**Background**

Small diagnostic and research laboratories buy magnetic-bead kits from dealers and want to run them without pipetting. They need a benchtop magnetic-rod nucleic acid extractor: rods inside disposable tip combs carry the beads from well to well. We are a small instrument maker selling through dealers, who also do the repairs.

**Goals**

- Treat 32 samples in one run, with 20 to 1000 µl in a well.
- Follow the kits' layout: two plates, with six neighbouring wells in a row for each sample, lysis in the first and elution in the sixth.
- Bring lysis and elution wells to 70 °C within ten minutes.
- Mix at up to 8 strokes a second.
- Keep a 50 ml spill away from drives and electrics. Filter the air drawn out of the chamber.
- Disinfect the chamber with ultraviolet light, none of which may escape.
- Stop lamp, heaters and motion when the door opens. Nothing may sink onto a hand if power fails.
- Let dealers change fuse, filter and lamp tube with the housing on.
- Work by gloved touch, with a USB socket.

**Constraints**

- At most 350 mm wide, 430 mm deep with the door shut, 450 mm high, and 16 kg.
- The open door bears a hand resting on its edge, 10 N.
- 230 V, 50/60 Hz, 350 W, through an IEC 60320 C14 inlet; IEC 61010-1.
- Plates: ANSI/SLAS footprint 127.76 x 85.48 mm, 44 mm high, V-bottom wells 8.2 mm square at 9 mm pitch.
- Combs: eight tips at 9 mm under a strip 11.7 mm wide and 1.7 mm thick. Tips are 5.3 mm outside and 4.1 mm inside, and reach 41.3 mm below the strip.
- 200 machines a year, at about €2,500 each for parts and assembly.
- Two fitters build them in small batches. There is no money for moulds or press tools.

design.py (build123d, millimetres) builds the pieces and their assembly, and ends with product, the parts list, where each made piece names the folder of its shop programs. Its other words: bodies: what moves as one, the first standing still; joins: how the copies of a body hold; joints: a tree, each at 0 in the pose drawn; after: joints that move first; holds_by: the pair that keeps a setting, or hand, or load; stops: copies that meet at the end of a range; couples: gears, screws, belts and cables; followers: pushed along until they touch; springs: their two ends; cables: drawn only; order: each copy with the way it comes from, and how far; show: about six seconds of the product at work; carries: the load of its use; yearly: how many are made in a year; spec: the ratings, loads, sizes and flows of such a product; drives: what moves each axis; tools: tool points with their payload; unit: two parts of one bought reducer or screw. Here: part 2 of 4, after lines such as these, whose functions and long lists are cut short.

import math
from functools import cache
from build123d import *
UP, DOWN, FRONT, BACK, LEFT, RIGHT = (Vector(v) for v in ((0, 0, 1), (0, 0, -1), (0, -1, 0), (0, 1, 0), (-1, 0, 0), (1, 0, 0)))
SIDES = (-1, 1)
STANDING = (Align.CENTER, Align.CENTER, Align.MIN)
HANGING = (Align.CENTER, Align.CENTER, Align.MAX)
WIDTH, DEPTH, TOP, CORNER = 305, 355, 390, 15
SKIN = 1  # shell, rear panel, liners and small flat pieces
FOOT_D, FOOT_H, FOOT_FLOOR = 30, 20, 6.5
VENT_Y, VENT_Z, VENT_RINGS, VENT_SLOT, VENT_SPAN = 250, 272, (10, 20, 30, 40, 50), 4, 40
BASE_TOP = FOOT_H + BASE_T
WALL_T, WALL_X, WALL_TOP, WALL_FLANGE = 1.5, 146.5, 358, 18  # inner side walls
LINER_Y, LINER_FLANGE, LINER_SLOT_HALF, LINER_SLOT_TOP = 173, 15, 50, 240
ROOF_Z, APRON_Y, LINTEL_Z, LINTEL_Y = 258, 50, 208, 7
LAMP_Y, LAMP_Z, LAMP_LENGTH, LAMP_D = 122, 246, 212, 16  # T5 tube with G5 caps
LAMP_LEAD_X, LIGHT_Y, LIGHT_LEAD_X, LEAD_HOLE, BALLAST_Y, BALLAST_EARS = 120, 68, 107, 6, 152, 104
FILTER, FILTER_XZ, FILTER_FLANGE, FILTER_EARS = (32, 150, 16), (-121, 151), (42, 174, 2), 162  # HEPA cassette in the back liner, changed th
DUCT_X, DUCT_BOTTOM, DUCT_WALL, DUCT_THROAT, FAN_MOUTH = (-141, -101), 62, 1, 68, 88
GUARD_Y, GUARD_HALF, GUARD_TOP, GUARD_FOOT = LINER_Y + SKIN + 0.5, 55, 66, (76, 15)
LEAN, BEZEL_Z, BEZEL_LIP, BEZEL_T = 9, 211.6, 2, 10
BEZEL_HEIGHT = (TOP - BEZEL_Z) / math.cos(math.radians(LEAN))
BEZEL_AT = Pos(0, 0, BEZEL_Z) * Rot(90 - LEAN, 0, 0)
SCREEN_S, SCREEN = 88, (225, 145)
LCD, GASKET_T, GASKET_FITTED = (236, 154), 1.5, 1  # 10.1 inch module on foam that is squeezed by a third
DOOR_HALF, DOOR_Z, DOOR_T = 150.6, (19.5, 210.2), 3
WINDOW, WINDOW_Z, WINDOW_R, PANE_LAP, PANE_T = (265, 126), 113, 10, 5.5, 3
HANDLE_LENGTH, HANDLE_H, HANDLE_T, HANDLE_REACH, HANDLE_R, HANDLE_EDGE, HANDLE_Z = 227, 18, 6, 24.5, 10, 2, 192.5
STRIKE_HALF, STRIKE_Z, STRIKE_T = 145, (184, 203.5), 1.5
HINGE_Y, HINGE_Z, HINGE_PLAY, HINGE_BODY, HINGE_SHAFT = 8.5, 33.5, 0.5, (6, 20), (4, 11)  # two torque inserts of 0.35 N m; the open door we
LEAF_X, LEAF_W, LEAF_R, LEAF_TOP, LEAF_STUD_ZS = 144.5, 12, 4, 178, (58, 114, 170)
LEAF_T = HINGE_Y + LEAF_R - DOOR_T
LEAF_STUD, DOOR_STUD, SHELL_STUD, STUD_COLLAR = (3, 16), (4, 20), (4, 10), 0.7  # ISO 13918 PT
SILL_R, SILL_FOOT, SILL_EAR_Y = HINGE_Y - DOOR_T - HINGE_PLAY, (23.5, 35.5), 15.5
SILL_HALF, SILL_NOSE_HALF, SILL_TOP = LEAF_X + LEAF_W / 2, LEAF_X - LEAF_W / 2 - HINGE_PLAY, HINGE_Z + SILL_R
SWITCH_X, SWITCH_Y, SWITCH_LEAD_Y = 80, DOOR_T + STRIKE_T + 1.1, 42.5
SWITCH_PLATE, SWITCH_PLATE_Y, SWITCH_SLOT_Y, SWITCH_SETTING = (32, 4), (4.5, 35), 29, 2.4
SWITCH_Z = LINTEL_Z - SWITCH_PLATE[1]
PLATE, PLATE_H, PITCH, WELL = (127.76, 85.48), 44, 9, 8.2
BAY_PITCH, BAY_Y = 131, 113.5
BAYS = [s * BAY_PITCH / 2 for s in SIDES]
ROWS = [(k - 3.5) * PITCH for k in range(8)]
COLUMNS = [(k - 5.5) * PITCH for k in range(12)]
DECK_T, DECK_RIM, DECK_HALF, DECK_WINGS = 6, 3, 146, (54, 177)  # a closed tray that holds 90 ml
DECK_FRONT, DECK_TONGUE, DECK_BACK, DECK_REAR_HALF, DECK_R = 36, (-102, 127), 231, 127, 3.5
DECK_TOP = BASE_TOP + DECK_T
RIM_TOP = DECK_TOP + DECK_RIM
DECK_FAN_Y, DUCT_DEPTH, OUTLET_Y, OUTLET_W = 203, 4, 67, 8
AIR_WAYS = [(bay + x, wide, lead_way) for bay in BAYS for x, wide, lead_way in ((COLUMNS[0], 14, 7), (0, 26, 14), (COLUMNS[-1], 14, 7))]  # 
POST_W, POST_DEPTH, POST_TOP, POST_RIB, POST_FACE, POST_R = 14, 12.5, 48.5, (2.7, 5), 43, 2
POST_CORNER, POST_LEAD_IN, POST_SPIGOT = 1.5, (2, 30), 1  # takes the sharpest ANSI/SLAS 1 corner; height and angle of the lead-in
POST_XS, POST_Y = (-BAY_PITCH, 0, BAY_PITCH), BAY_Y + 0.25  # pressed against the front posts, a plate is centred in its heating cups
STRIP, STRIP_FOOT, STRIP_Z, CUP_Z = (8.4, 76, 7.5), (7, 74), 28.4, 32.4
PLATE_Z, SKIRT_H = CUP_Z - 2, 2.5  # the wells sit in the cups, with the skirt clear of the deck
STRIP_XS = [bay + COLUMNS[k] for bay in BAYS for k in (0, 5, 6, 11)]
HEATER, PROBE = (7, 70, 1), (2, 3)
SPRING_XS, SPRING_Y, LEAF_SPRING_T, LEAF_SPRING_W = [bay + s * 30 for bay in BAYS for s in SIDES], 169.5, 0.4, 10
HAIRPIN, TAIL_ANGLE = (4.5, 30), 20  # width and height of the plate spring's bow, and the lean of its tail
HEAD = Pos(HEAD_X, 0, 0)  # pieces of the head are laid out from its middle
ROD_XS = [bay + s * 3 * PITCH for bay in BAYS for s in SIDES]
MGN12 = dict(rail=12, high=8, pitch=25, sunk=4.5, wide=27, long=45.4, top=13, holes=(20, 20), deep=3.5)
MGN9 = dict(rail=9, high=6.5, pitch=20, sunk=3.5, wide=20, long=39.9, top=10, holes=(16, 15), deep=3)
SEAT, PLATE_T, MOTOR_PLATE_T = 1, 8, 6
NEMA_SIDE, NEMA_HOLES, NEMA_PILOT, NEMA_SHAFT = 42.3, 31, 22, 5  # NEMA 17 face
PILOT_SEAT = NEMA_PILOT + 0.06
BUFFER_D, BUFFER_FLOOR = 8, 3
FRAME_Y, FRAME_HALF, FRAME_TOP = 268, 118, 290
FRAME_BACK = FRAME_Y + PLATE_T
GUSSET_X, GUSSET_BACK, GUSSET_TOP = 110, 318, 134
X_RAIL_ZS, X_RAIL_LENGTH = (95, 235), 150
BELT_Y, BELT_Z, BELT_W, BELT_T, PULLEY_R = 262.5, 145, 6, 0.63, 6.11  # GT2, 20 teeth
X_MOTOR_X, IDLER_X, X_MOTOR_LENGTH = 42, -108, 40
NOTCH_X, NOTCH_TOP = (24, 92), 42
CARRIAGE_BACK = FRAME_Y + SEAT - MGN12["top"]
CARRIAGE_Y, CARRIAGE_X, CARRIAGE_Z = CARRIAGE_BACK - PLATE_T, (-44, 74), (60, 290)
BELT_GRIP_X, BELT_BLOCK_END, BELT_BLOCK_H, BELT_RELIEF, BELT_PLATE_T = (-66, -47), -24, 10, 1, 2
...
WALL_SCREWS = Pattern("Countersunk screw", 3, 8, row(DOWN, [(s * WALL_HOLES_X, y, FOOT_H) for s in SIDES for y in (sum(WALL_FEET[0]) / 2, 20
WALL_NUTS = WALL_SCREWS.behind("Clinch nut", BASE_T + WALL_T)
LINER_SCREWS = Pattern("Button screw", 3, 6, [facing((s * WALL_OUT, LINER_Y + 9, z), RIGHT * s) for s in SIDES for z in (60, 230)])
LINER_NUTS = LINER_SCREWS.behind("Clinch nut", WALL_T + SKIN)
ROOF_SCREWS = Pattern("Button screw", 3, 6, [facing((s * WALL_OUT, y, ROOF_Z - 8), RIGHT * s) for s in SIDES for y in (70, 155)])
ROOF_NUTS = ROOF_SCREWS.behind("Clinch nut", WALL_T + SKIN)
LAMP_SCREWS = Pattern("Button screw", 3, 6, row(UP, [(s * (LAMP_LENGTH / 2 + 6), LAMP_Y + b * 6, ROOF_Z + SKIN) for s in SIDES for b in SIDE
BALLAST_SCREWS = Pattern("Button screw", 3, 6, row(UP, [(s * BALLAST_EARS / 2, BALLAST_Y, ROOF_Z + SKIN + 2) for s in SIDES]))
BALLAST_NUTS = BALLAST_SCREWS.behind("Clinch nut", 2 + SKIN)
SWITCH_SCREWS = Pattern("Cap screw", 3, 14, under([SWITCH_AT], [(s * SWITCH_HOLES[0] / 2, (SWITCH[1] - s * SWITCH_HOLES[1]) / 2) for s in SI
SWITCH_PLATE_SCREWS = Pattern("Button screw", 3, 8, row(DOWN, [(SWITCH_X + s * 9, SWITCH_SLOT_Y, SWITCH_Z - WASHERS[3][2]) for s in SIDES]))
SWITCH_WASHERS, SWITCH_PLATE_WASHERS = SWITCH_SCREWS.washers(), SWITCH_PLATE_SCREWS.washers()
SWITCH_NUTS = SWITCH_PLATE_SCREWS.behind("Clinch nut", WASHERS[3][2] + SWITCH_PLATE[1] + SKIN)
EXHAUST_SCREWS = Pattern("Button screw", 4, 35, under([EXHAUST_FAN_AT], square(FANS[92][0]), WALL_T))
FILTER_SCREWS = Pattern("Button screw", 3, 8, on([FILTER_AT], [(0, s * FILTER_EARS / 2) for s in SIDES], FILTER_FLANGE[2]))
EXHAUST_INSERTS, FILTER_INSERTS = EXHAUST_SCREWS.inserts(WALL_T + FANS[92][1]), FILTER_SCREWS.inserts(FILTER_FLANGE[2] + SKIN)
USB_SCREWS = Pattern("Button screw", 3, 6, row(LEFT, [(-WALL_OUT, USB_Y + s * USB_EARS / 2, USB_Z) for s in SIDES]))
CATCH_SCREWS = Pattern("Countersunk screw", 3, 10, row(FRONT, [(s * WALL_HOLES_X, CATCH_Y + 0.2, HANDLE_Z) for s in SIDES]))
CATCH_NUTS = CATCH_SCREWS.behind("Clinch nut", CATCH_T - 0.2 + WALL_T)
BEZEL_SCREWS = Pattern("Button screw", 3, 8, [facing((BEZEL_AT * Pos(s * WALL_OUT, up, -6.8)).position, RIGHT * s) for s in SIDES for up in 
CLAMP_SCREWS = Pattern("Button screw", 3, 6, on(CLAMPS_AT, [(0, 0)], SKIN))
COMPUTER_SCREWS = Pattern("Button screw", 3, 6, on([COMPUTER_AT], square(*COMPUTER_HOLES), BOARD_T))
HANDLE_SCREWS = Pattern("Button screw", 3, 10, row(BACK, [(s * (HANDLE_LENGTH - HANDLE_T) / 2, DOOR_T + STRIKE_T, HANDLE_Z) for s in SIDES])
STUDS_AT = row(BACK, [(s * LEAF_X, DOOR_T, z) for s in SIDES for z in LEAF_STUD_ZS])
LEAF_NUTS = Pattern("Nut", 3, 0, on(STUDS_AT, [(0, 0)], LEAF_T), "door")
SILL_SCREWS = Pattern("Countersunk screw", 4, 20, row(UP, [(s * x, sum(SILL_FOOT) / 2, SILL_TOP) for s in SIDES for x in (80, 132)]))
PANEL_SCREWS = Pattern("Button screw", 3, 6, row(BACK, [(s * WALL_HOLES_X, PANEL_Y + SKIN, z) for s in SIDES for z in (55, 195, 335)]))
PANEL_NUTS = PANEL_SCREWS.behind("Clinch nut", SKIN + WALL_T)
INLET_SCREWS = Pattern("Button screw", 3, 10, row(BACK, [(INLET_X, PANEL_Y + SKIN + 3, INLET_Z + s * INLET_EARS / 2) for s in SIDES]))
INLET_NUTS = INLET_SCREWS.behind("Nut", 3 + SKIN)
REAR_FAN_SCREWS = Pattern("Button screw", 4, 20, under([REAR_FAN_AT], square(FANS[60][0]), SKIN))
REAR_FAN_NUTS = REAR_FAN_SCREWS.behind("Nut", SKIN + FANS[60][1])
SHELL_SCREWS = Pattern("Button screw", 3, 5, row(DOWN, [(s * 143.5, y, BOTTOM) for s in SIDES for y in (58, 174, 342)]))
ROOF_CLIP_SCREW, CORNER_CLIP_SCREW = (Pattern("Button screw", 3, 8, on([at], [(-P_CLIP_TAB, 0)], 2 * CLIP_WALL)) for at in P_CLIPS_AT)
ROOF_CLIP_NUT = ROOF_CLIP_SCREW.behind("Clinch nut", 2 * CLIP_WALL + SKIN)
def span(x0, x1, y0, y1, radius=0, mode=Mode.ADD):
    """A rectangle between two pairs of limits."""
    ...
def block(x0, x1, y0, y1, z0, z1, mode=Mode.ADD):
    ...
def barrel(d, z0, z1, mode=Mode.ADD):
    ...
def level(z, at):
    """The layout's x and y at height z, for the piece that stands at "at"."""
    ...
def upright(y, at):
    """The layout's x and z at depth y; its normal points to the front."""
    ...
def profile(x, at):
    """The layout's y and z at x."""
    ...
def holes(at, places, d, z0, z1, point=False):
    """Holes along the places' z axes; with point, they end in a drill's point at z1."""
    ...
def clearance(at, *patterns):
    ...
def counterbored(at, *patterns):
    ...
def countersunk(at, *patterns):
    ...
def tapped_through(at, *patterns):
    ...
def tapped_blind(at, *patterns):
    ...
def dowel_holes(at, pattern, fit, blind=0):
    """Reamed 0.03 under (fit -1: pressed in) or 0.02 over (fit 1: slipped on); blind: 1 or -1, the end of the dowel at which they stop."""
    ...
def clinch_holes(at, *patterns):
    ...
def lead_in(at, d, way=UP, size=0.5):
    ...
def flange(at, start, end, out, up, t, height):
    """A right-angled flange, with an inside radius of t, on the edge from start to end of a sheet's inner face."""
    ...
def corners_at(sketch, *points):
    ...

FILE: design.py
def make_splash_guard():
    """Shuts the liner's slot below the head, and parts the deck fans from the chamber."""
    at, knee, half = GUARD_AT, RIM_TOP + 2 * SKIN, GUARD_FOOT[0] / 2
    with BuildPart() as part:
        with BuildSketch(upright(GUARD_Y, at)):
            span(-GUARD_HALF, GUARD_HALF, RIM_TOP + 0.5, GUARD_TOP, 2)
            span(-half, half, 0, knee, mode=Mode.SUBTRACT)
            for s in SIDES:  # bend reliefs
                span(s * half, s * (half + 1.5), 0, knee + SKIN, mode=Mode.SUBTRACT)
        extrude(amount=-SKIN)
        flange(at, (-half, GUARD_Y + SKIN, knee), (half, GUARD_Y + SKIN, knee), DOWN, BACK, SKIN, GUARD_FOOT[1])
        clearance(at, GUARD_SCREWS)
    return part.part


def make_exhaust_duct():
    """The exhaust fan draws from the chamber alone, through the filter, so that air enters by the liner's slot and never leaves by it."""
    at, (left, right), front, fan = DUCT_AT, DUCT_X, LINER_Y + SKIN, FANS[92][1] - WALL_X
    back, boss = VENT_Y - 92 / 2 - 0.5, EXHAUST_INSERTS.length + 1
    with BuildPart() as part:
        with BuildSketch(profile(fan, at)):  # the flange on the fan
            with Locations((VENT_Y, VENT_Z)):
                RectangleRounded(2 * (VENT_Y - back) + 1, 92, 4)
        extrude(amount=DUCT_WALL)
        for inset, mode in ((0, Mode.ADD), (DUCT_WALL, Mode.SUBTRACT)):
            with BuildSketch(profile(left + inset, at)):  # riser
                span(front + inset, back - inset, DUCT_BOTTOM + inset, VENT_Z + DUCT_THROAT / 2 - inset, 3 - inset)
            extrude(amount=right - left - 2 * inset, mode=mode)
            with BuildSketch(profile(fan + inset, at)):  # hood
                span(front + 5, VENT_Y, VENT_Z - DUCT_THROAT / 2 + inset, VENT_Z + DUCT_THROAT / 2 - inset)
                with Locations((VENT_Y, VENT_Z)):
                    Circle(FAN_MOUTH / 2 + DUCT_WALL - inset)
            extrude(amount=right - fan - 2 * inset, mode=mode)
        holes(at, [EXHAUST_FAN_AT], FAN_MOUTH, FANS[92][1], FANS[92][1] + DUCT_WALL)
        with BuildSketch(upright(front, at)):
            with Locations(FILTER_XZ):
                RectangleRounded(FILTER[0] + 1, FILTER[1] + 1, 1)
        extrude(amount=-DUCT_WALL, mode=Mode.SUBTRACT)
        for inserts in (EXHAUST_INSERTS, FILTER_INSERTS):
            with Locations(*[at.inverse() * place for place in inserts.places]):
                barrel(2 * inserts.d + 2, 0, -boss)
            holes(at, inserts.places, inserts.d + 1, 0, -boss)
    return part.part


def make_roof_liner():
    at, half, edge, knee = ROOF_AT, WALL_X - 2 * SKIN, APRON_Y + 2 * SKIN, LINTEL_Z + 2 * SKIN
    with BuildPart() as part:
        with BuildSketch(level(ROOF_Z, at)):
            span(-half, half, edge, LINER_Y + SKIN)
            with Locations(*[(s * LAMP_LEAD_X, LAMP_Y) for s in SIDES]):
                Circle(LEAD_HOLE / 2, mode=Mode.SUBTRACT)
        extrude(amount=SKIN)
        flange(at, (-half, edge, ROOF_Z), (half, edge, ROOF_Z), FRONT, DOWN, SKIN, ROOF_Z + SKIN - knee)
        flange(at, (-half, APRON_Y, knee), (half, APRON_Y, knee), DOWN, FRONT, SKIN, APRON_Y + SKIN - LINTEL_Y)
        for s in SIDES:
            flange(at, (s * half, 60, ROOF_Z), (s * half, 168, ROOF_Z), RIGHT * s, DOWN, SKIN, LINER_FLANGE)
        clinch_holes(at, ROOF_NUTS, BALLAST_NUTS, SWITCH_NUTS, ROOF_CLIP_NUT)
        clearance(at, LAMP_SCREWS)
        holes(at, GROMMETS_AT, LEAD_HOLE, 0, SKIN)
    return part.part


def make_bezel():
    """Its face is z = 0, its lower edge y = 0."""
    spigot = WIDTH / 2 - SKIN - 0.3
    with BuildPart() as part:
        with BuildSketch() as face:
            span(-WIDTH / 2, WIDTH / 2, 0, BEZEL_HEIGHT)
            fillet(face.vertices().group_by(Axis.Y)[-1], CORNER)
        extrude(amount=-BEZEL_LIP)
        with BuildSketch(Plane.XY.offset(-BEZEL_LIP)) as back:  # between the walls below, inside the shell above
            span(-spigot, spigot, 156, BEZEL_HEIGHT - SKIN - 0.3)
            fillet(back.vertices().group_by(Axis.Y)[-1], CORNER - SKIN)
            span(-WALL_X, WALL_X, 0, 156)
            fillet(corners_at(back, (-WALL_X, 156), (WALL_X, 156)), 3.5)
        extrude(amount=BEZEL_LIP - BEZEL_T)
        with BuildSketch(Plane.XY.offset(-BEZEL_LIP)):
            with Locations((0, SCREEN_S)):
                RectangleRounded(LCD[0] + 0.6, LCD[1] + 0.6, 3.5)
        extrude(amount=BEZEL_LIP - BEZEL_T, mode=Mode.SUBTRACT)
        with BuildSketch():
            with Locations((0, SCREEN_S)):
                RectangleRounded(*SCREEN, 1.6)  # corner radius
        extrude(amount=-BEZEL_LIP, mode=Mode.SUBTRACT)
        tapped_blind(BEZEL_AT, BEZEL_SCREWS, CLAMP_SCREWS)
    return part.part


def make_screen_gasket():
    with BuildPart() as part:
        with BuildSketch():
            RectangleRounded(*LCD, 3.5)
            Rectangle(SCREEN[0] - 0.8, SCREEN[1] - 0.8, mode=Mode.SUBTRACT)
        extrude(amount=-GASKET_T)
    return part.part


def make_screen_clamp():
    with BuildPart() as part:
        with BuildSketch():
            span(-6, 13, -7, 7, 2)
            Circle(THREADS[3][2] / 2, mode=Mode.SUBTRACT)
        extrude(amount=SKIN)
    return part.part


# ================================================================ Door
def make_door_frame():
    at = DOOR_AT
    with BuildPart() as part:
        with BuildSketch(upright(0, at)):
            span(-DOOR_HALF, DOOR_HALF, *DOOR_Z, 1)
            with Locations((0, WINDOW_Z)):
                RectangleRounded(*WINDOW, WINDOW_R, mode=Mode.SUBTRACT)
        extrude(amount=-DOOR_T)
        clearance(at, HANDLE_SCREWS)
    return part.part


def make_window():
    with BuildPart() as part:
        with BuildSketch():
            RectangleRounded(WINDOW[0] + 2 * PANE_LAP, WINDOW[1] + 2 * PANE_LAP, WINDOW_R + PANE_LAP)
        extrude(amount=PANE_T)
    return part.part


def make_handle():
    with BuildPart() as part:
        with BuildSketch():
            for inset, mode in ((0, Mode.ADD), (HANDLE_T, Mode.SUBTRACT)):
                with BuildSketch(mode=mode) as outline:
                    span(inset - HANDLE_LENGTH / 2, HANDLE_LENGTH / 2 - inset, inset - HANDLE_REACH, 0)
                    fillet(outline.vertices().group_by(Axis.Y)[0], HANDLE_R - inset)
        extrude(amount=HANDLE_H / 2, both=True)
        fillet([edge for face in part.faces().filter_by(Axis.Z) for edge in face.edges() if edge.center().Y < -1], HANDLE_EDGE)
        tapped_blind(HANDLE_AT, HANDLE_SCREWS)
    return part.part


def make_strike_bar():
    with BuildPart() as part:
        with BuildSketch(upright(DOOR_T, STRIKE_AT)):
            span(-STRIKE_HALF, STRIKE_HALF, *STRIKE_Z, 2)
        extrude(amount=-STRIKE_T)
        clearance(STRIKE_AT, HANDLE_SCREWS)
    return part.part


def make_hinge_leaf():
    """Stiffens a stile of the door. Its heel stops the open door under the sill's ear, so that the studs carry no lever."""
    at = LEAVES_AT[0]
    with BuildPart() as part:
        with BuildSketch(profile(-LEAF_X, at)) as side:
            span(DOOR_T, HINGE_Y, DOOR_Z[0], HINGE_Z)
            span(DOOR_T, DOOR_T + LEAF_T, HINGE_Z, LEAF_TOP)
            with Locations((HINGE_Y, HINGE_Z)):
                Circle(LEAF_R)
            fillet(corners_at(side, (HINGE_Y, HINGE_Z - LEAF_R)), 2.1)
        extrude(amount=LEAF_W / 2, both=True)
        for places, (d, _) in ((STUDS_AT, LEAF_STUD), ([DOOR_STUD_AT], DOOR_STUD)):
            holes(at, places, THREADS[d][2], 0, LEAF_T)
            with Locations(*[at.inverse() * place for place in places]):  # room for the studs' weld collars
                Cone(d / 2 + 1.6, 0, d / 2 + 1.6, align=STANDING, mode=Mode.SUBTRACT)
        holes(at, HINGES_AT[:1], HINGE_SHAFT[0] - 0.03, 0, 2 * LEAF_W)
    return part.part


def make_sill():
    """Its round nose lies on the hinge line, close behind the door at every angle, and lets no light out."""
    at = SILL_AT
    with BuildPart() as part:
        with BuildSketch(profile(0, at)):
            span(HINGE_Y, SILL_FOOT[0], HINGE_Z - SILL_R, SILL_TOP)
            with Locations((HINGE_Y, HINGE_Z)):
                Circle(SILL_R)
        extrude(amount=SILL_NOSE_HALF, both=True)
        for z, front in ((BASE_TOP, SILL_FOOT[0]), (HINGE_Z, SILL_EAR_Y)):  # the foot, and the ears behind the leaves
            with BuildSketch(level(z, at)):
                span(-SILL_HALF, SILL_HALF, front, SILL_FOOT[1])
            extrude(amount=SILL_TOP - z)
        fillet([edge for edge in part.edges().filter_by(Axis.Z) if abs(abs(edge.center().X) - SILL_NOSE_HALF) < 0.01], 2.1)
        countersunk(at, SILL_SCREWS)
        holes(at, HINGES_AT, HINGE_BODY[0] - 0.03, 0, -HINGE_BODY[1] - 1, point=True)
    return part.part


def make_switch_plate():
    """Its slots set the door switch against the shut door."""
    with BuildPart() as part:
        with BuildSketch(level(SWITCH_Z, SWITCH_AT)):
            span(SWITCH_X - SWITCH_PLATE[0] / 2, SWITCH_X + SWITCH_PLATE[0] / 2, *SWITCH_PLATE_Y, 2)
            with Locations(*[(at.position.X, at.position.Y) for at in SWITCH_PLATE_SCREWS.places]):
                SlotCenterToCenter(SWITCH_SETTING, 4, rotation=90, mode=Mode.SUBTRACT)
        extrude(amount=SWITCH_PLATE[1])
        tapped_through(SWITCH_AT, SWITCH_SCREWS)
    return part.part


# ================================================================ Deck
def make_deck():
    """The chamber's closed floor: one insulating tray, with strips and posts sealed into it. The cooling air and the heaters' leads run under it."""
    at = DECK_AT
    with BuildPart() as part:
        with BuildSketch(level(BASE_TOP, at)) as plan:
            span(*DECK_TONGUE, DECK_FRONT, BAY_Y)
            span(-DECK_HALF, DECK_HALF, *DECK_WINGS)
            span(-DECK_REAR_HALF, DECK_REAR_HALF, BAY_Y, DECK_BACK)
            fillet(plan.vertices(), DECK_R)
            with Locations(*[(bay, DECK_FAN_Y) for bay in BAYS]):
                Circle(23.5, mode=Mode.SUBTRACT)
            with Locations(*[(x, BAY_Y) for x in STRIP_XS]):
                RectangleRounded(STRIP_FOOT[0] + 0.3, STRIP_FOOT[1] + 0.3, 2.1, mode=Mode.SUBTRACT)
            with Locations(tuple(DECK_DOWELS.places[1].position)[:2]):  # the second dowel stands in a slot
                SlotCenterToCenter(2, DECK_DOWELS.d + 0.04, mode=Mode.SUBTRACT)
        extrude(amount=DECK_T + DECK_RIM)
        with BuildSketch(level(DECK_TOP, at)) as pan:
            span(DECK_TONGUE[0] + DECK_RIM, DECK_TONGUE[1] - DECK_RIM, DECK_FRONT + DECK_RIM, BAY_Y)
            span(DECK_RIM - DECK_HALF, DECK_HALF - DECK_RIM, DECK_WINGS[0] + DECK_RIM, DECK_WINGS[1] - DECK_RIM)
            fillet(pan.vertices(), DECK_R)
        extrude(amount=DECK_RIM, mode=Mode.SUBTRACT)
        with BuildSketch(level(DECK_TOP, at)):
            with Locations(*[(x, POST_Y + s * (POST_FACE + POST_DEPTH / 2)) for x in POST_XS for s in SIDES]):
                RectangleRounded(POST_W + 0.1, POST_DEPTH + 0.1, POST_R + 0.05)
        extrude(amount=-POST_SPIGOT, mode=Mode.SUBTRACT)
        with BuildSketch(level(BASE_TOP, at)):
            for bay in BAYS:
                span(bay + COLUMNS[0], bay + COLUMNS[-1], DECK_FAN_Y - 12, DECK_FAN_Y + 12)
            for x, wide, lead_way in AIR_WAYS:
                span(x - wide / 2, x + wide / 2, OUTLET_Y - OUTLET_W / 2 - 1, DECK_FAN_Y + 12, DECK_R)
                span(x - lead_way / 2, x + lead_way / 2, DECK_FAN_Y, DECK_BACK)
            for s in SIDES:  # room for the tips of the shell's screws
                span(s * (DECK_HALF - 5), s * DECK_HALF, *DECK_WINGS)
        extrude(amount=DUCT_DEPTH, mode=Mode.SUBTRACT)
        clearance(at, DECK_SCREWS, POST_SCREWS)
        tapped_through(at, SPRING_SCREWS, DECK_FAN_SCREWS, GUARD_SCREWS)
        dowel_holes(at, DECK_DOWELS, 1)
    return part.part


def make_post():
    """Its face y = 0 and its rib locate the corners of the plates, and lead them in; its spigot stands in the deck."""
    high, angle = POST_LEAD_IN
    with BuildPart() as part:
        with BuildSketch(Plane.XY.offset(POST_SPIGOT)) as plan:
            span(-POST_W / 2, POST_W / 2, -POST_DEPTH, 0)
            span(-POST_RIB[0] / 2, POST_RIB[0] / 2, 0, POST_RIB[1])
            fillet(plan.vertices().group_by(Axis.Y)[0], POST_R)
            fillet(corners_at(plan, (-POST_RIB[0] / 2, 0), (POST_RIB[0] / 2, 0)), POST_CORNER)
        extrude(amount=POST_TOP - DECK_TOP)
        top = part.faces().sort_by(Axis.Z)[-1]
        chamfer([edge for edge in top.edges() if edge.center().Y > -0.01], high * math.tan(math.radians(angle)), high, reference=top)
        with BuildSketch():
            span(-POST_W / 2, POST_W / 2, -POST_DEPTH, 0, POST_R)
        extrude(amount=POST_SPIGOT)
        counterbored(POSTS_AT[0], POST_SCREWS)
    return part.part


def make_heating_strip():
    """Its foot hangs through the deck, and no metal joins it to the base. The heater's probe stands in the hole between its middle cups."""
    cup, shoulder = STRIP_Z + STRIP[2] - CUP_Z, DECK_TOP - STRIP_Z
    with BuildPart() as part:
        with BuildSketch():
            RectangleRounded(*STRIP_FOOT, 2)
        extrude(amount=shoulder)
        with BuildSketch(Plane.XY.offset(shoulder)):
            RectangleRounded(*STRIP[:2], 1)
        extrude(amount=STRIP[2] - shoulder)
        with Locations(*[(0, y, STRIP[2]) for y in ROWS]):  # 90 degree cups for the V bottoms
            Cone(0, cup, cup, align=HANGING, mode=Mode.SUBTRACT)
        holes(Location(), [Location()], PROBE[0] + 0.1, 0, PROBE[1] + 0.5, point=True)
    return part.part


def make_plate_spring():
    """A soft hairpin. Its long leg leads a plate down; its tail lies on the edge of the skirt, and presses that forward and down with about 1 N. Its origin is the screw hole."""
    t, (wide, high), back, lean = LEAF_SPRING_T, HAIRPIN, -5, math.radians(TAIL_ANGLE)
    skirt = Vector(BAY_Y + PLATE[1] / 2 - SPRING_Y, PLATE_Z + SKIRT_H - DECK_TOP)
    tail, touch = Vector(math.sin(lean), -math.cos(lean)), skirt + Vector(math.cos(lean), math.sin(lean)) * t / 2
    with BuildPart() as part:
        with BuildSketch(Plane.YZ):
            with BuildLine():
                FilletPolyline((3.5, t / 2), (back, t / 2), (back, high), (back - wide, high), touch - tail * 3, touch + tail * 2, radius=2)
            trace(line_width=t)
        extrude(amount=LEAF_SPRING_W / 2, both=True)
        barrel(THREADS[3][2], 0, t, Mode.SUBTRACT)
    return part.part


# ================================================================ Frame and column index
def make_frame():
    at = FRAME_AT
    with BuildPart() as part:
        with BuildSketch(upright(FRAME_Y, at)):
            span(-FRAME_HALF, FRAME_HALF, BASE_TOP, FRAME_TOP)
            for s in SIDES:  # cable ways
                span(s * NOTCH_X[0], s * NOTCH_X[1], 0, NOTCH_TOP, 6, Mode.SUBTRACT)
            span(-2 * FRAME_HALF, DUCT_X[1] + 2, VENT_Z - 50, 2 * FRAME_TOP, 6, Mode.SUBTRACT)  # room for the exhaust duct
            for window in ((-90, 4, 116, 182), (-72, 72, 198, 220), (74, 104, 128, 182), (-72, -8, 250, 274), (8, 72, 250, 274), (24, 96, 54, 80)):
                span(*window, 6, Mode.SUBTRACT)
            with Locations((X_MOTOR_X, BELT_Z)):  # slots that tension the belt
                SlotCenterToCenter(4, NEMA_PILOT + 0.2, mode=Mode.SUBTRACT)
                with Locations(*square(NEMA_HOLES)):
                    SlotCenterToCenter(4, THREADS[3][2], mode=Mode.SUBTRACT)
        extrude(amount=-PLATE_T)
        with BuildSketch(upright(FRAME_Y, at)):
            with Locations(*[(0, z) for z in X_RAIL_ZS]):
                Rectangle(2 * FRAME_HALF, MGN12["rail"] + 0.1)
        extrude(amount=-SEAT, mode=Mode.SUBTRACT)
        clearance(at, GUSSET_SCREWS)
        tapped_through(at, X_RAIL_SCREWS, IDLER_SCREW, X_SENSOR_SCREWS, X_BUFFER_SCREWS, CONTROLLER_SCREWS, HEATER_BOARD_SCREWS)
        tapped_blind(at, FRAME_SCREWS, FRAME_CLIP_SCREW, CORNER_CLIP_SCREW)
        dowel_holes(at, FRAME_DOWELS, -1, blind=1)
    return part.part


def make_gusset():
    at = GUSSETS_AT[0]
    with BuildPart() as part:
        with BuildSketch(profile(-GUSSET_X, at)):
            Polygon((FRAME_BACK, BASE_TOP), (GUSSET_BACK, BASE_TOP), (GUSSET_BACK, BASE_TOP + 16), (FRAME_BACK + 12, GUSSET_TOP), (FRAME_BACK, GUSSET_TOP), align=None)
        extrude(amount=PLATE_T / 2, both=True)
        tapped_blind(at, GUSSET_SCREWS, GUSSET_FOOT_SCREWS)
    return part.part

def make_carriage():
    at = CARRIAGE_AT
    with BuildPart() as part:
        with BuildSketch(upright(CARRIAGE_Y, at)):
            span(*CARRIAGE_X, *CARRIAGE_Z, 2)
            span(24, 62, 92, 216, 6, Mode.SUBTRACT)
            span(-36, -18, 162, 246, 6, Mode.SUBTRACT)
        extrude(amount=-PLATE_T)
        with BuildSketch(upright(CARRIAGE_Y, at)):
            span(-MGN12["rail"] / 2 - 0.05, MGN12["rail"] / 2 + 0.05, *CARRIAGE_Z)
        extrude(amount=-SEAT, mode=Mode.SUBTRACT)
        counterbored(at, X_BLOCK_SCREWS)
        clearance(at, BELT_BLOCK_SCREWS)
        tapped_through(at, COMB_RAIL_SCREWS, HOUSING_SCREWS, COMB_SENSOR_SCREWS, COMB_BUFFER_SCREWS, MAST_SCREWS)
        tapped_blind(at, COMB_PLATE_SCREWS, X_FLAG_SCREWS)
        dowel_holes(at, HOUSING_DOWELS, -1)
        dowel_holes(at, COMB_PLATE_DOWELS, -1, blind=-1)
    return part.part


def make_mast():
    """Carries the balance spring's upper anchor, and one end of each rolling loop of flat cable."""
    at, (left, right), (low, top), (arm, reach), (shelf, depth) = MAST_AT, MAST_X, MAST_Z, MAST_ARM, MAST_SHELF
    with BuildPart() as part:
        with BuildSketch(upright(CARRIAGE_BACK, at)) as sheet:
            span(left, right, low, MAST_SHOULDER)
            span(left, left + MAST_POLE, low, top)
            fillet([*sheet.vertices().group_by(Axis.Y)[0], *sheet.vertices().group_by(Axis.Y)[-1], *corners_at(sheet, (left + MAST_POLE, MAST_SHOULDER))], 4)
        extrude(amount=-MAST_T)
        flange(at, *[(left, CARRIAGE_BACK, z) for z in arm], LEFT, FRONT, MAST_T, reach)
        flange(at, *[(x, CARRIAGE_BACK + MAST_T, MAST_SHOULDER) for x in shelf], UP, BACK, MAST_T, depth)
        clearance(at, MAST_SCREWS)
        holes(at, MAST_NUTS.places, 4.2, 0, -MAST_T)
        holes(at, ANCHORS_AT[1:], 4, 0, -MAST_T)
    return part.part


def make_belt_block():
    at, back = BELT_BLOCK_AT, FRAME_Y - 1
    with BuildPart() as part:
        with BuildSketch(level(BELT_LAND, at)) as plan:
            span(*BELT_GRIP_X, CARRIAGE_Y, back)
            span(BELT_GRIP_X[1], BELT_BLOCK_END, CARRIAGE_BACK, back)
            fillet(corners_at(plan, (BELT_GRIP_X[1], CARRIAGE_BACK)), 3)
        extrude(amount=-BELT_BLOCK_H)
        with BuildSketch(level(BELT_LAND, at)):  # the heel that the plate rocks on
            span(*BELT_GRIP_X, CARRIAGE_Y, CARRIAGE_Y + 2)
        extrude(amount=BELT_T)
        with BuildSketch(level(BELT_LAND, at)):  # grooves for the belt's teeth
            with Locations((sum(BELT_GRIP_X) / 2, BELT_Y + 1)), GridLocations(2, 0, 9, 1):
                SlotOverall(11, 1.6, rotation=90)
        extrude(amount=-0.8, mode=Mode.SUBTRACT)
        with BuildSketch(level(BELT_LAND, at)):  # beside the clamp the teeth pass clear over the tail
            span(BELT_GRIP_X[1], BELT_BLOCK_END, CARRIAGE_Y, back)
        extrude(amount=-BELT_RELIEF, mode=Mode.SUBTRACT)
        tapped_through(at, BELT_PLATE_SCREWS)
        tapped_blind(at, BELT_BLOCK_SCREWS)
    return part.part


def make_belt_plate():
    with BuildPart() as part:
        with BuildSketch(level(BELT_LAND + BELT_T, BELT_PLATE_AT)):
            span(*BELT_GRIP_X, CARRIAGE_Y, FRAME_Y - 1, 1)
        extrude(amount=BELT_PLATE_T)
        clearance(BELT_PLATE_AT, BELT_PLATE_SCREWS)
    return part.part


def make_flag():
    with BuildPart() as part:
        with BuildSketch():
            span(-FLAG_FOOT, 0, -PLATE_T / 2, PLATE_T / 2)
            span(-2, FLAG_BLADE, 0, PLATE_T / 2 + FLAG_REACH)
            with Locations(*[(x, 0) for x in FLAG_HOLES]):
                Circle(THREADS[3][2] / 2, mode=Mode.SUBTRACT)
        extrude(amount=SKIN)
    return part.part


# ================================================================ Comb lift
def bearing_block(k):
    at, high, back = HOUSINGS_AT[k], HOUSING_HS[k], CARRIAGE_Y - SCREW_Y
    with BuildPart() as part:
        with BuildSketch():
            span(-HOUSING[0] / 2, HOUSING[0] / 2, back - HOUSING[1], back, 2)
            Circle(9, mode=Mode.SUBTRACT)
        extrude(amount=high)
        barrel(BEARING[1], HOUSING_LIP, high, Mode.SUBTRACT)
        lead_in((0, 0, high), BEARING[1])
        clearance(at, HOUSING_SCREWS)
        (tapped_through, tapped_blind)[k](at, CAP_SCREWS[k])
        dowel_holes(at, HOUSING_DOWELS, 1, blind=-1)
    return part.part


def make_foot_bearing_block():
    """One 608 bearing floats in it."""
    return bearing_block(0)


def make_top_bearing_block():
    """The pair of 608 bearings that the screw hangs in stands 0.3 proud of it, so that the cap clamps their outer rings."""
    return bearing_block(1)


def make_bearing_cap():
    with BuildPart() as part:
        with BuildSketch():
            RectangleRounded(31, 32, 3)
            Circle(9, mode=Mode.SUBTRACT)
        extrude(amount=CAP_T)
        clearance(CAPS_AT[0], CAP_SCREWS[0])
    return part.part


def make_bearing_sleeve():
    with BuildPart() as part:
        barrel(SLEEVE_D, 0, SLEEVE_H)
        barrel(SLEEVE_BORE, 0, SLEEVE_H, Mode.SUBTRACT)
    return part.part


def make_nut_bracket():
    at, half, arm = BRACKET_AT, 16, SLIDE_Y - BRACKET_ARM
    side = SLIDE_HALF + 3.5
    with BuildPart() as part:
        with BuildSketch(level(NUT_Z, at)) as plan:
            span(side, 2 * SCREW_X - side, SCREW_Y - half, SCREW_Y + half)
            span(14.5, side, arm, SLIDE_Y)  # the rod holder passes in front of the arm and its screws
            fillet(corners_at(plan, (side, SLIDE_Y), (side, arm)), 3.5)
            fillet(plan.vertices().group_by(Axis.X)[-1], 3)
        extrude(amount=BRACKET_H)
        barrel(NUT_SEAT, 0, BRACKET_H, Mode.SUBTRACT)
        lead_in((0, 0, 0), NUT_SEAT, DOWN)
        tapped_blind(at, NUT_SCREWS)
        clearance(at, BRACKET_SCREWS)
    return part.part


def motor_plate(at, half, back, motor_screws, screws, dowels, *edge_screws):
    with BuildPart() as part:
        with BuildSketch():
            span(-half, half, -22, back, 2)
            Circle(PILOT_SEAT / 2, mode=Mode.SUBTRACT)
        extrude(amount=MOTOR_PLATE_T)
        lead_in((0, 0, MOTOR_PLATE_T), PILOT_SEAT)
        clearance(at, motor_screws, screws)
        dowel_holes(at, dowels, 1)
        tapped_blind(at, *edge_screws)
    return part.part


def make_comb_motor_plate():
    return motor_plate(COMB_MOTOR_PLATE_AT, 22, CARRIAGE_BACK + 1 - SCREW_Y, COMB_MOTOR_SCREWS, COMB_PLATE_SCREWS, COMB_PLATE_DOWELS)


def make_rod_motor_plate():
    return motor_plate(ROD_MOTOR_PLATE_AT, SLIDE_HALF, SLIDE_BACK - LEAD_Y, ROD_MOTOR_SCREWS, ROD_PLATE_SCREWS, ROD_PLATE_DOWELS, SLIDE_CLIP_SCREW)


def make_comb_slide():
    at = SLIDE_AT
    with BuildPart() as part:
        with BuildSketch(upright(SLIDE_Y, at)):
            span(-SLIDE_HALF, SLIDE_HALF, COMB_HOLDER_TOP, SLIDE_TOP)
        extrude(amount=-PLATE_T)
        with BuildSketch(upright(SLIDE_BACK, at)):
            span(-MGN12["wide"] / 2 - SHOULDER_W, -MGN12["wide"] / 2, COMB_HOLDER_TOP, COMB_BLOCK_ZS[1] + MGN12["long"] / 2)
        extrude(amount=-SEAT)
        with BuildSketch(upright(SLIDE_Y, at)):
            span(-MGN9["rail"] / 2 - 0.05, MGN9["rail"] / 2 + 0.05, COMB_HOLDER_TOP, SLIDE_TOP)
        extrude(amount=-SEAT, mode=Mode.SUBTRACT)
        counterbored(at, COMB_BLOCK_SCREWS)
        tapped_through(at, ROD_RAIL_SCREWS, BRACKET_SCREWS, ROD_SENSOR_SCREWS, ROD_BUFFER_SCREWS)
        tapped_blind(at, COMB_HOLDER_SCREWS, ROD_PLATE_SCREWS, COMB_FLAG_SCREWS)
        holes(at, ANCHORS_AT[:1], 4, 0, -7.2)
        holes(at, ANCHORS_AT[:1], THREADS[4][1], 0, -8.4, point=True)
        dowel_holes(at, COMB_HOLDER_DOWELS, -1, blind=1)
        dowel_holes(at, ROD_PLATE_DOWELS, -1, blind=-1)
    return part.part


def make_comb_holder(flared=True):
    """Four channels with T-slots, tied by a thin bar in front and a beam and tail behind."""
    at, half, (front, back) = COMB_HOLDER_AT, ROD_XS[-1] + CHANNEL_W / 2, COMB_HOLDER_Y
    gaps = [(a + CHANNEL_W / 2, b - CHANNEL_W / 2) for a, b in zip(ROD_XS, ROD_XS[1:])]
    with BuildPart() as part:
        with BuildSketch(level(COMB_HOLDER_Z, at)) as plan:
            span(-half, half, front, back)
            span(-17, 17, back, SLIDE_BACK)
            span(-SLIDE_HALF, SLIDE_HALF, SLIDE_Y - 4, SLIDE_BACK + 0.5)
            fillet(corners_at(plan, *[(s * 17, y) for s in SIDES for y in (back, SLIDE_Y - 4)]), 4)
            for x0, x1 in gaps:
                span(x0, x1, front + TIE[0], T_SLOT_END, 3.5, Mode.SUBTRACT)
        extrude(amount=COMB_HOLDER_T)
        with BuildSketch(level(COMB_HOLDER_Z, at)):
            for x0, x1 in gaps:
                span(x0, x1, front, BAY_Y)
        extrude(amount=COMB_HOLDER_T - TIE[1], mode=Mode.SUBTRACT)
        for wide, z0, z1 in ((T_NECK, COMB_HOLDER_Z, T_SLOT_Z + T_SLOT[1]), (T_SLOT[0], T_SLOT_Z, T_SLOT_Z + T_SLOT[1])):
            with BuildSketch(level(z0, at)):
                with Locations(*[(x, (front + T_SLOT_END) / 2) for x in ROD_XS]):
                    SlotCenterToCenter(T_SLOT_END - front, wide, rotation=90)
            extrude(amount=z1 - z0, mode=Mode.SUBTRACT)
        for z, rise in zip((T_SLOT_Z, T_SLOT_Z + T_SLOT[1]), FLARE) if flared else ():
            with BuildSketch(level(z, at)):
                with Locations(*[(x, front) for x in ROD_XS]):
                    SlotCenterToCenter(2 * FLARE_LENGTH, T_SLOT[0], rotation=90)
            extrude(amount=math.hypot(FLARE_LENGTH, rise), dir=(0, -FLARE_LENGTH, rise), mode=Mode.SUBTRACT)
        holes(at, [Pos(x, BAY_Y + y, COMB_HOLDER_TOP) for x in ROD_XS for y in ROWS], ROD_D + 1.3, 0, -COMB_HOLDER_T + 2)
        holes(at, [Pos(x, DETENT_Y, COMB_HOLDER_TOP) for x in ROD_XS], 4, 0, -COMB_HOLDER_T + 2)
        clearance(at, COMB_HOLDER_SCREWS)
        dowel_holes(at, COMB_HOLDER_DOWELS, 1)
    return part.part


# ================================================================ Rod lift
def make_rod_slide():
    at, knee = ROD_SLIDE_AT, ROD_HOLDER_TOP + ROD_SLIDE_FOOT
    with BuildPart() as part:
        with BuildSketch(upright(ROD_SLIDE_Y, at)) as front:
            span(-ROD_SLIDE_HALF, ROD_SLIDE_HALF, ROD_HOLDER_TOP, ROD_SLIDE_TOP)
            span(-SLIDE_HALF, SLIDE_HALF, ROD_HOLDER_TOP, knee)
            fillet(corners_at(front, (-ROD_SLIDE_HALF, knee), (ROD_SLIDE_HALF, knee)), 3.5)
        extrude(amount=-PLATE_T)
        with BuildSketch(upright(ROD_SLIDE_BACK, at)):
            span(-MGN9["wide"] / 2 - SHOULDER_W, -MGN9["wide"] / 2, ROD_HOLDER_TOP, ROD_SLIDE_TOP)
        extrude(amount=-SEAT)
        counterbored(at, ROD_BLOCK_SCREWS)
        tapped_blind(at, ROD_HOLDER_SCREWS, ROD_FLAG_SCREWS)
        dowel_holes(at, ROD_HOLDER_DOWELS, -1, blind=1)
    return part.part


def make_rod_holder():
    """One piece over both plates, with three windows; the rod bars lie in a channel of its underside."""
    at, half, (front, back) = ROD_HOLDER_AT, ROD_XS[-1] + BAR[0] / 2 + 0.5, ROD_HOLDER_Y
    with BuildPart() as part:
        with BuildSketch(level(ROD_HOLDER_Z, at)) as plan:
            span(-half, half, front, back - 6)
            span(-ROD_SLIDE_HALF, ROD_SLIDE_HALF, back - 6, ROD_SLIDE_BACK + 1)
            span(-SLIDE_HALF, SLIDE_HALF, ROD_SLIDE_Y - 4, ROD_SLIDE_BACK + 1)
            fillet(corners_at(plan, *[(s * ROD_SLIDE_HALF, y) for s in SIDES for y in (back - 6, ROD_SLIDE_Y - 4)]), 10)
            for a, b in zip(ROD_XS, ROD_XS[1:]):
                span(a + 6, b - 6, BAY_Y - 30, BAY_Y + 30, 6, Mode.SUBTRACT)
            with Locations((0, LEAD_Y)):
                Circle(LEAD_NUT_BODY / 2 + 0.2, mode=Mode.SUBTRACT)
        extrude(amount=ROD_HOLDER_T)
        with BuildSketch():
            Rectangle(2 * half, BAR[1] + 0.1)
        extrude(amount=BAR[2], mode=Mode.SUBTRACT)
        countersunk(at, BAR_SCREWS)
        counterbored(at, ROD_HOLDER_SCREWS)
        tapped_through(at, LEAD_NUT_SCREWS)
        dowel_holes(at, ROD_HOLDER_DOWELS, 1)
    return part.part


def make_rod_bar():
    with BuildPart() as part:
        with BuildSketch():
            RectangleRounded(*BAR[:2], 0.5)
            with Locations(*[(0, y) for y in ROWS]):
                Circle(ROD_SEAT / 2, mode=Mode.SUBTRACT)
        extrude(amount=BAR[2])
        tapped_through(BARS_AT[0], BAR_SCREWS)
    return part.part


def make_rod():
    """Above z = 0 it is bonded into the bar, flush with the bar's top; the magnet is bonded into its lower end."""
    with BuildPart() as part:
        barrel(ROD_D, -ROD_LENGTH, BAR[2])
        chamfer(part.edges().sort_by(Axis.Z)[-1], ROD_CHAMFER)
        holes(Location(), [Pos(0, 0, -ROD_LENGTH)], ROD_BORE, 0, ROD_BORE_DEPTH, point=True)
    return part.part


# ================================================================ Circuit boards
def circuit_board(size):
    with BuildPart() as part:
        with BuildSketch():
            RectangleRounded(*size, BOARD_R)
            with Locations(*board_holes(size)):
                Circle(BOARD_HOLE / 2, mode=Mode.SUBTRACT)
        extrude(amount=BOARD_T)
    return part.part


def make_controller_board():
    return circuit_board(CONTROLLER)


def make_heater_board():
    return circuit_board(HEATER_BOARD)


# ================================================================ Bought parts
def hexagon(across_flats, z0, z1, mode=Mode.ADD):
    with BuildSketch(Plane.XY.offset(z0)) as section:
        RegularPolygon(across_flats / 2, 6, major_radius=False)
    extrude(section.sketch, amount=z1 - z0, mode=mode)


@cache
def fastener(kind, d, length):
    with BuildPart() as part:
        if kind.endswith("screw"):
            barrel(d, -length, 0)
            chamfer(part.edges().sort_by(Axis.Z)[0], 0.1 * d)
        if kind == "Cap screw":
            barrel({2.5: 4.5, 3: 5.5, 4: 7, 5: 8.5}[d], 0, d)
            hexagon({2.5: 2, 3: 2.5, 4: 3, 5: 4}[d], 0.45 * d, d, Mode.SUBTRACT)
        elif kind == "Button screw":
            with BuildSketch(Plane.XZ):
                with BuildLine():
                    Polyline((0.4 * d, 0.55 * d), (0, 0.55 * d), (0, 0), (0.95 * d, 0), (0.95 * d, 0.08 * d))
                    RadiusArc((0.95 * d, 0.08 * d), (0.4 * d, 0.55 * d), -1.1 * d)
                make_face()
            revolve(axis=Axis.Z)
            hexagon({3: 2, 4: 2.5}[d], 0.2 * d, d, Mode.SUBTRACT)
        elif kind == "Countersunk screw":
            Cone(d / 2, 1.12 * d, 0.62 * d, align=HANGING)
            hexagon({3: 2, 4: 2.5}[d], -1.3, 0, Mode.SUBTRACT)
        elif kind in ("Nut", "Nyloc nut"):
            hexagon({3: 5.5, 4: 7}[d], 0, 0.8 * d)
            if kind == "Nyloc nut":
                barrel(1.6 * d, 0, d + 1)
            barrel(d, 0, d + 1, Mode.SUBTRACT)
        elif kind == "Insert":
            barrel(d + 1, -length, 0)
            barrel(d, -length, 0, Mode.SUBTRACT)
        elif kind == "Washer":
            outside, bore, thick = WASHERS[d]
            barrel(outside, 0, thick)
            barrel(bore, 0, thick, Mode.SUBTRACT)
        elif kind == "Clinch nut":
            barrel(6.3, 0, 1.5)
            barrel(4.2, -0.9, 0)
            barrel(d, -0.9, 1.5, Mode.SUBTRACT)
        elif kind in ("Stud", "Dowel"):
            barrel(d, 0, length)
            chamfer(part.edges().filter_by(GeomType.CIRCLE).sort_by(Axis.Z)[kind == "Stud":], 0.1 * d)
    return part.part


def fasteners(piece):
    """All copies of one size, in the order of their names."""
    return [(HEAD if p.body in HEAD_BODIES else Location()) * at * fastener(p.kind, p.d, p.length) for p in PATTERNS if p.piece == piece for at in p.places]


def ring(outside, bore, z0, z1):
    with BuildPart() as part:
        barrel(outside, z0, z1)
        barrel(bore, z0, z1, Mode.SUBTRACT)
    return part.part


def rail_section(size, play):
    with BuildSketch(Plane.YZ) as section:
        span(-size["rail"] / 2 - play, size["rail"] / 2 + play, 0, size["high"] + play)
        with Locations(*[(s * size["rail"] / 2, size["high"] - 2.2) for s in SIDES]):
            Circle(1 - play, mode=Mode.SUBTRACT)
    return section.sketch


def make_rail(size, length):
    with BuildPart() as part:
        extrude(rail_section(size, 0), amount=length / 2, both=True)
        with Locations(*[(x, 0, size["high"]) for x in along(length, size["pitch"])]):
            CounterBoreHole(1.75, 3, size["sunk"])
    return part.part


def make_guide_block(size):
    with BuildPart() as part:
        block(-size["long"] / 2, size["long"] / 2, -size["wide"] / 2, size["wide"] / 2, size["top"] * 0.22, size["top"] - 0.4)
        block(6 - size["long"] / 2, size["long"] / 2 - 6, -size["wide"] / 2, size["wide"] / 2, size["top"] - 0.4, size["top"])
        extrude(rail_section(size, 0.03), amount=size["long"], both=True, mode=Mode.SUBTRACT)
        with Locations(*[(a, b, size["top"]) for a, b in square(*size["holes"])]):
            Hole(1.5, size["deep"])
    return part.part


def make_stator(length):
    """Its face is z = 0; the socket is on its +x side."""
    with BuildPart() as part:
        for z0, z1, cut in ((0, -8, 4), (-8, 10 - length, 6), (10 - length, -length, 4)):
            with BuildSketch(Plane.XY.offset(z0)) as section:
                Rectangle(NEMA_SIDE, NEMA_SIDE)
                chamfer(section.vertices(), cut)
            extrude(amount=z1 - z0)
        barrel(NEMA_PILOT, 0, 2)
        block(NEMA_SIDE / 2, NEMA_SIDE / 2 + 6, -8, 8, 1 - length, 9 - length)
        barrel(22.4, -7.95, 7.95 - length, Mode.SUBTRACT)
        barrel(LEAD_D + 0.06, 2, -length, Mode.SUBTRACT)
        with Locations(*square(NEMA_HOLES)):
            barrel(3, 0, -4.5, Mode.SUBTRACT)
    return part.part


def make_rotor(length, shaft, d=NEMA_SHAFT):
    with BuildPart() as part:
        barrel(22, -8, 8 - length)
        barrel(LEAD_D, 1, 1 - length)
        barrel(d, 1, shaft)
        if d == NEMA_SHAFT:
            block(d / 2 - 0.5, d, -d, d, shaft - 15, shaft, Mode.SUBTRACT)
    return part.part


def make_pulley():
    """The belt's middle is z = 0, the hub below."""
    with BuildPart() as part:
        with BuildSketch():
            Circle(PULLEY_R)
            with PolarLocations(PULLEY_R - 0.2, 20):
                Circle(0.55, mode=Mode.SUBTRACT)
        extrude(amount=3.7, both=True)
        barrel(16, 3.7, 4.9)
        barrel(16, -3.7, -11.1)
        barrel(NEMA_SHAFT, -12, 5, Mode.SUBTRACT)
        holes(Location(), [facing((0, 0, -7.5), RIGHT)], 3, 0, 8)
    return part.part


def make_set_screw():
    with BuildPart() as part:
        barrel(3, -5, 0)
        hexagon(1.5, -2, 0, Mode.SUBTRACT)
    return part.part


def make_idler():
    with BuildPart() as part:
        barrel(18, -4.25, 4.25)
        barrel(18, -3.4, 3.4, Mode.SUBTRACT)
        barrel(2 * PULLEY_R, -3.4, 3.4)
        barrel(7.06, -4.25, 4.25, Mode.SUBTRACT)
        barrel(9.06, -3.03, 3.03, Mode.SUBTRACT)
    return part.part


def make_idler_core():
    with BuildPart() as part:
        barrel(7, -4.5, 4.5)
        barrel(9, -3, 3)
        barrel(5.05, -4.5, 4.5, Mode.SUBTRACT)
    return part.part


def make_belt():
    """Drawn without its teeth"""
    with BuildPart() as part:
        with BuildSketch():
            SlotCenterToCenter(X_MOTOR_X - IDLER_X, 2 * (PULLEY_R + BELT_T))
            SlotCenterToCenter(X_MOTOR_X - IDLER_X, 2 * PULLEY_R, mode=Mode.SUBTRACT)
        extrude(amount=BELT_W / 2, both=True)
    return part.part


SCREW_ZS = (BEARING_ZS[0] + BEARING[2], BEARING_ZS[1], SLEEVE_Z + SLEEVE_H - 1, COUPLING_Z - 1, COUPLING_Z + 10)


def make_ball_screw():
    """Its foot is z = 0: journal, thread, journal, M8 x 1, drive end."""
    with BuildPart() as part:
        steps = [z - BEARING_ZS[0] for z in (BEARING_ZS[0], *SCREW_ZS)]
        for d, z0, z1 in zip((BEARING[0], SCREW_D, BEARING[0], 8, 6), steps, steps[1:]):
            barrel(d, z0, z1)
    return part.part


def make_ball_nut():
    with BuildPart() as part:
        barrel(NUT_FLANGE[0], -NUT_FLANGE[2], 0)
        Box(NUT_FLANGE[0], NUT_FLANGE[1], 2 * NUT_FLANGE[2], mode=Mode.INTERSECT)
        barrel(NUT_BODY[0], 0, NUT_BODY[1])
        barrel(SCREW_D + 0.06, -NUT_FLANGE[2], NUT_BODY[1], Mode.SUBTRACT)
        clearance(BRACKET_AT, NUT_SCREWS)
    return part.part


def make_lock_nut():
    """A set screw in its side presses a brass pad onto the thread."""
    side, high = LOCK_NUT
    with BuildPart() as part:
        with BuildSketch():
            Rectangle(side, side)
            Circle(0.6 * side, mode=Mode.INTERSECT)
            Circle(4, mode=Mode.SUBTRACT)
        extrude(amount=high)
        holes(Location(), [facing((0, -side / 2, high / 2), FRONT)], 1.6, 0, -1.5)
    return part.part

def make_coupling():
    d, length = COUPLING
    with BuildPart() as part:
        barrel(d, 0, length)
        barrel(6, 0, length / 2, Mode.SUBTRACT)
        barrel(NEMA_SHAFT, length / 2, length, Mode.SUBTRACT)
        for k, z in enumerate((9, 11, 13, 15)):  # flexure slits
            block(-d, d, SIDES[k % 2] * -4, SIDES[k % 2] * d, z, z + 0.6, Mode.SUBTRACT)
        for z0, z1 in ((0, 9), (15.6, length)):  # clamp slits
            block(-0.4, 0.4, 0, d * (-1 if z0 == 0 else 1), z0, z1, Mode.SUBTRACT)
        for hole, z0, z1 in ((4.7, 0, d), (2.7, 0, -2.5), (2.5, 0, -d)):
            holes(Location(), COUPLING_SEATS, hole, z0, z1)
    return part.part


def make_lead_nut():
    with BuildPart() as part:
        barrel(LEAD_NUT_FLANGE[0], 0, LEAD_NUT_FLANGE[1])
        barrel(LEAD_NUT_BODY, -11, 0)
        barrel(LEAD_D + 0.06, -11, LEAD_NUT_FLANGE[1], Mode.SUBTRACT)
        with Locations(*[(s * LEAD_NUT_PCD / 2, 0) for s in SIDES]):
            barrel(3.4, 0, LEAD_NUT_FLANGE[1], Mode.SUBTRACT)
    return part.part


def make_spring_anchor():
    with BuildPart() as part:
        hexagon(7, 0, 4)
        barrel(ANCHOR_D, -6, ANCHOR_REACH + SPRING_D / 2 + 1)
        barrel(6, ANCHOR_REACH + SPRING_D / 2 + 0.5, ANCHOR_REACH + SPRING_D / 2 + 2)
    return part.part


def make_balance_spring():
    with BuildPart() as part:
        barrel(SPRING_D, 0, SPRING_FITTED)
        barrel(SPRING_D - 2 * SPRING_WIRE, 0, SPRING_FITTED, Mode.SUBTRACT)
        holes(Location(), [facing((0, 0, HOOK_END), BACK), facing((0, 0, SPRING_FITTED - HOOK_END), RIGHT)], ANCHOR_D, -SPRING_D, SPRING_D)
    return part.part


def make_buffer():
    with BuildPart() as part:
        barrel(BUFFER_D, 0, 7)
        barrel(3.2, 0, BUFFER_FLOOR, Mode.SUBTRACT)
        barrel(5.6, BUFFER_FLOOR, 7, Mode.SUBTRACT)
    return part.part


def make_sensor():
    wide, thick, high = SENSOR
    with BuildPart() as part:
        block(-thick / 2, thick / 2, -wide / 2, wide / 2, 0, high)
        block(-thick, thick, -SENSOR_SLOT[0] / 2, SENSOR_SLOT[0] / 2, high - SENSOR_SLOT[1], high, Mode.SUBTRACT)
        block(thick / 2, 9.5, -wide / 2, wide / 2, 0, 2.5)
        with Locations(*[(6, s * SENSOR_HOLES / 2) for s in SIDES]):
            barrel(3.2, 0, 2.5, Mode.SUBTRACT)
    return part.part


def make_cable_clip():
    """Folded over the cables, as its screw draws it down on them; they run along x."""
    with BuildPart() as part:
        with BuildSketch(Plane.YZ):
            span(-CLIP_JAW / 2 - 2, CLIP_TAB + 4.5, 0, CLIP_T, 1)
            span(-CLIP_JAW / 2, CLIP_JAW / 2, CLIP_WALL, CLIP_T - CLIP_WALL, mode=Mode.SUBTRACT)
        extrude(amount=CLIP_W / 2, both=True)
        with Locations((0, CLIP_TAB)):
            barrel(3.2, 0, CLIP_T, Mode.SUBTRACT)
    return part.part


def make_p_clip():
    """Shut round its leads by its screw; they run along y."""
    with BuildPart() as part:
        with BuildSketch(Plane.XZ):
            span(-P_CLIP_TAB - 4.5, 0, 0, 2 * CLIP_WALL)
            with Locations((0, P_CLIP_Z)):
                Circle(P_CLIP_Z)
                Circle(P_CLIP_BORE / 2, mode=Mode.SUBTRACT)
        extrude(amount=CLIP_W / 2, both=True)
        with Locations((-P_CLIP_TAB, 0)):
            barrel(3.2, 0, 2 * CLIP_WALL, Mode.SUBTRACT)
    return part.part


def make_detent():
    """M4 ball plunger; z = 0 is its nose."""
    with BuildPart() as part:
        barrel(4, 0, 9)
        with Locations((0, 0, 0.5)):
            Sphere(1.25)
        hexagon(2, 7, 9, Mode.SUBTRACT)
    return part.part


def make_rod_magnet():
    with BuildPart() as part:
        barrel(ROD_MAGNET[0], -MAGNET_PROUD, ROD_BORE_DEPTH)
    return part.part


def make_comb():
    """Eight closed tips under a strip with a pull tab; z = 0 is the strip's underside."""
    low = TIP_Z - T_SLOT_Z
    with BuildPart() as part:
        with BuildSketch():
            span(-COMB_W / 2, COMB_W / 2, COMB_TAB_Y - BAY_Y, T_SLOT_END - BAY_Y)
            with Locations((0, T_SLOT_END - BAY_Y)):
                Circle(COMB_W / 2)
        extrude(amount=COMB_T)
        block(-COMB_W / 2, COMB_W / 2, COMB_TAB_Y - BAY_Y, COMB_TAB_Y - BAY_Y + 2, -1, 0)
        with Locations(*[(0, y) for y in ROWS]):
            barrel(TIP_D, low + 1.5, 0)
            with Locations((0, 0, low)):
                Cone(TIP_D / 2 - 1.5, TIP_D / 2, 1.5, align=STANDING)
            barrel(TIP_BORE, low + 1.6, COMB_T, Mode.SUBTRACT)
            with Locations((0, 0, low + 0.7)):
                Cone(TIP_BORE / 2 - 0.9, TIP_BORE / 2, 0.9, align=STANDING, mode=Mode.SUBTRACT)
            lead_in((0, 0, COMB_T), TIP_BORE, size=0.6)
        with Locations((0, DETENT_Y - BAY_Y, T_SLOT[1] + 0.5)):
            Sphere(1.25, mode=Mode.SUBTRACT)
    return part.part


def make_well_plate():
    """96 square wells with V bottoms inside a skirt."""
    apex, web = CUP_Z - PLATE_Z, 7.5
    with BuildPart() as part:
        with BuildSketch():
            RectangleRounded(*PLATE, 3.2)
        extrude(amount=SKIRT_H)
        with BuildSketch():
            RectangleRounded(PLATE[0] - 3.8, PLATE[1] - 3.8, 1.5)
        extrude(amount=PLATE_H)
        with BuildSketch():
            Rectangle(PLATE[0] - 6.2, PLATE[1] - 6.2)
        extrude(amount=web, mode=Mode.SUBTRACT)
        with BuildSketch(Plane.XY.offset(web)):  # hollow between the skirt and the wells
            Rectangle(PLATE[0] - 6.2, PLATE[1] - 6.2)
            Rectangle(12 * PITCH + 1, 8 * PITCH + 1, mode=Mode.SUBTRACT)
        extrude(amount=PLATE_H - web - 1.5, mode=Mode.SUBTRACT)
        with BuildPart(mode=Mode.PRIVATE) as bottom:
            with Locations((0, 0, apex + 0.5)):
                Cone(0.5, 4.3, 3.8, align=STANDING)
            barrel(8.6, apex + 4.3, web)
        with BuildPart(mode=Mode.PRIVATE) as well:
            with Locations((0, 0, apex + 1.2)):
                Cone(0.3, 3.7, 3.4, align=STANDING)
            barrel(7.4, apex + 4.6, web + 1)
            block(-WELL / 2, WELL / 2, -WELL / 2, WELL / 2, web + 1, PLATE_H)
        with GridLocations(PITCH, PITCH, 12, 8):
            add(bottom.part)
            add(well.part, mode=Mode.SUBTRACT)
    return part.part


def make_heater():
    """Its top is z = 0, with the thermistor probe standing on it; cut-out, thermal fuse and leads are potted under its rear end."""
    wide, long, thick = HEATER
    with BuildPart() as part:
        Box(wide, long, thick, align=HANGING)
        barrel(PROBE[0], 0, PROBE[1])
        block(-3, 3, long / 2 - 22, long / 2, -thick - 2.4, -thick)
    return part.part


def make_fan(size):
    pitch, thick, hole = FANS[size]
    hub, bore = 0.4 * size, size - 3
    with BuildPart() as part:
        with BuildSketch():
            RectangleRounded(size, size, 4)
            Circle(bore / 2, mode=Mode.SUBTRACT)
            with Locations(*square(pitch)):
                Circle(hole / 2, mode=Mode.SUBTRACT)
        extrude(amount=thick)
        barrel(hub, 0, thick - 1)
        for angle in (45, 135):
            Box(bore + 1, 2, 1.5, rotation=(0, 0, angle), align=STANDING)
        with Locations((0, 0, thick / 2 + 0.5)), PolarLocations((hub + bore) / 4 - 2, 7):
            Box((bore - hub) / 2 + 1, 0.2 * size, 0.8, rotation=(30, 0, 0))
    return part.part


def make_filter():
    """Its flange lies on z = 0, on a foam seal that isn't drawn"""
    with BuildPart() as part:
        with BuildSketch():
            RectangleRounded(*FILTER_FLANGE[:2], 3)
            with Locations(*[(0, s * FILTER_EARS / 2) for s in SIDES]):
                Circle(THREADS[3][2] / 2, mode=Mode.SUBTRACT)
        extrude(amount=FILTER_FLANGE[2])
        Box(*FILTER, align=HANGING)
        with BuildSketch(Plane.XY.offset(FILTER_FLANGE[2])):  # pleats
            with GridLocations(0, 4, 1, 36):
                Rectangle(FILTER[0] - 4, 2)
        extrude(amount=-FILTER[2], mode=Mode.SUBTRACT)
    return part.part


def make_foot():
    with BuildPart() as part:
        Cone(FOOT_D / 2 - 1, FOOT_D / 2, FOOT_H, align=STANDING)
        fillet(part.edges().sort_by(Axis.Z)[0], 2)
        barrel(10, 0, FOOT_H - FOOT_FLOOR, Mode.SUBTRACT)
        barrel(THREADS[3][2], 0, FOOT_H, Mode.SUBTRACT)
    return part.part
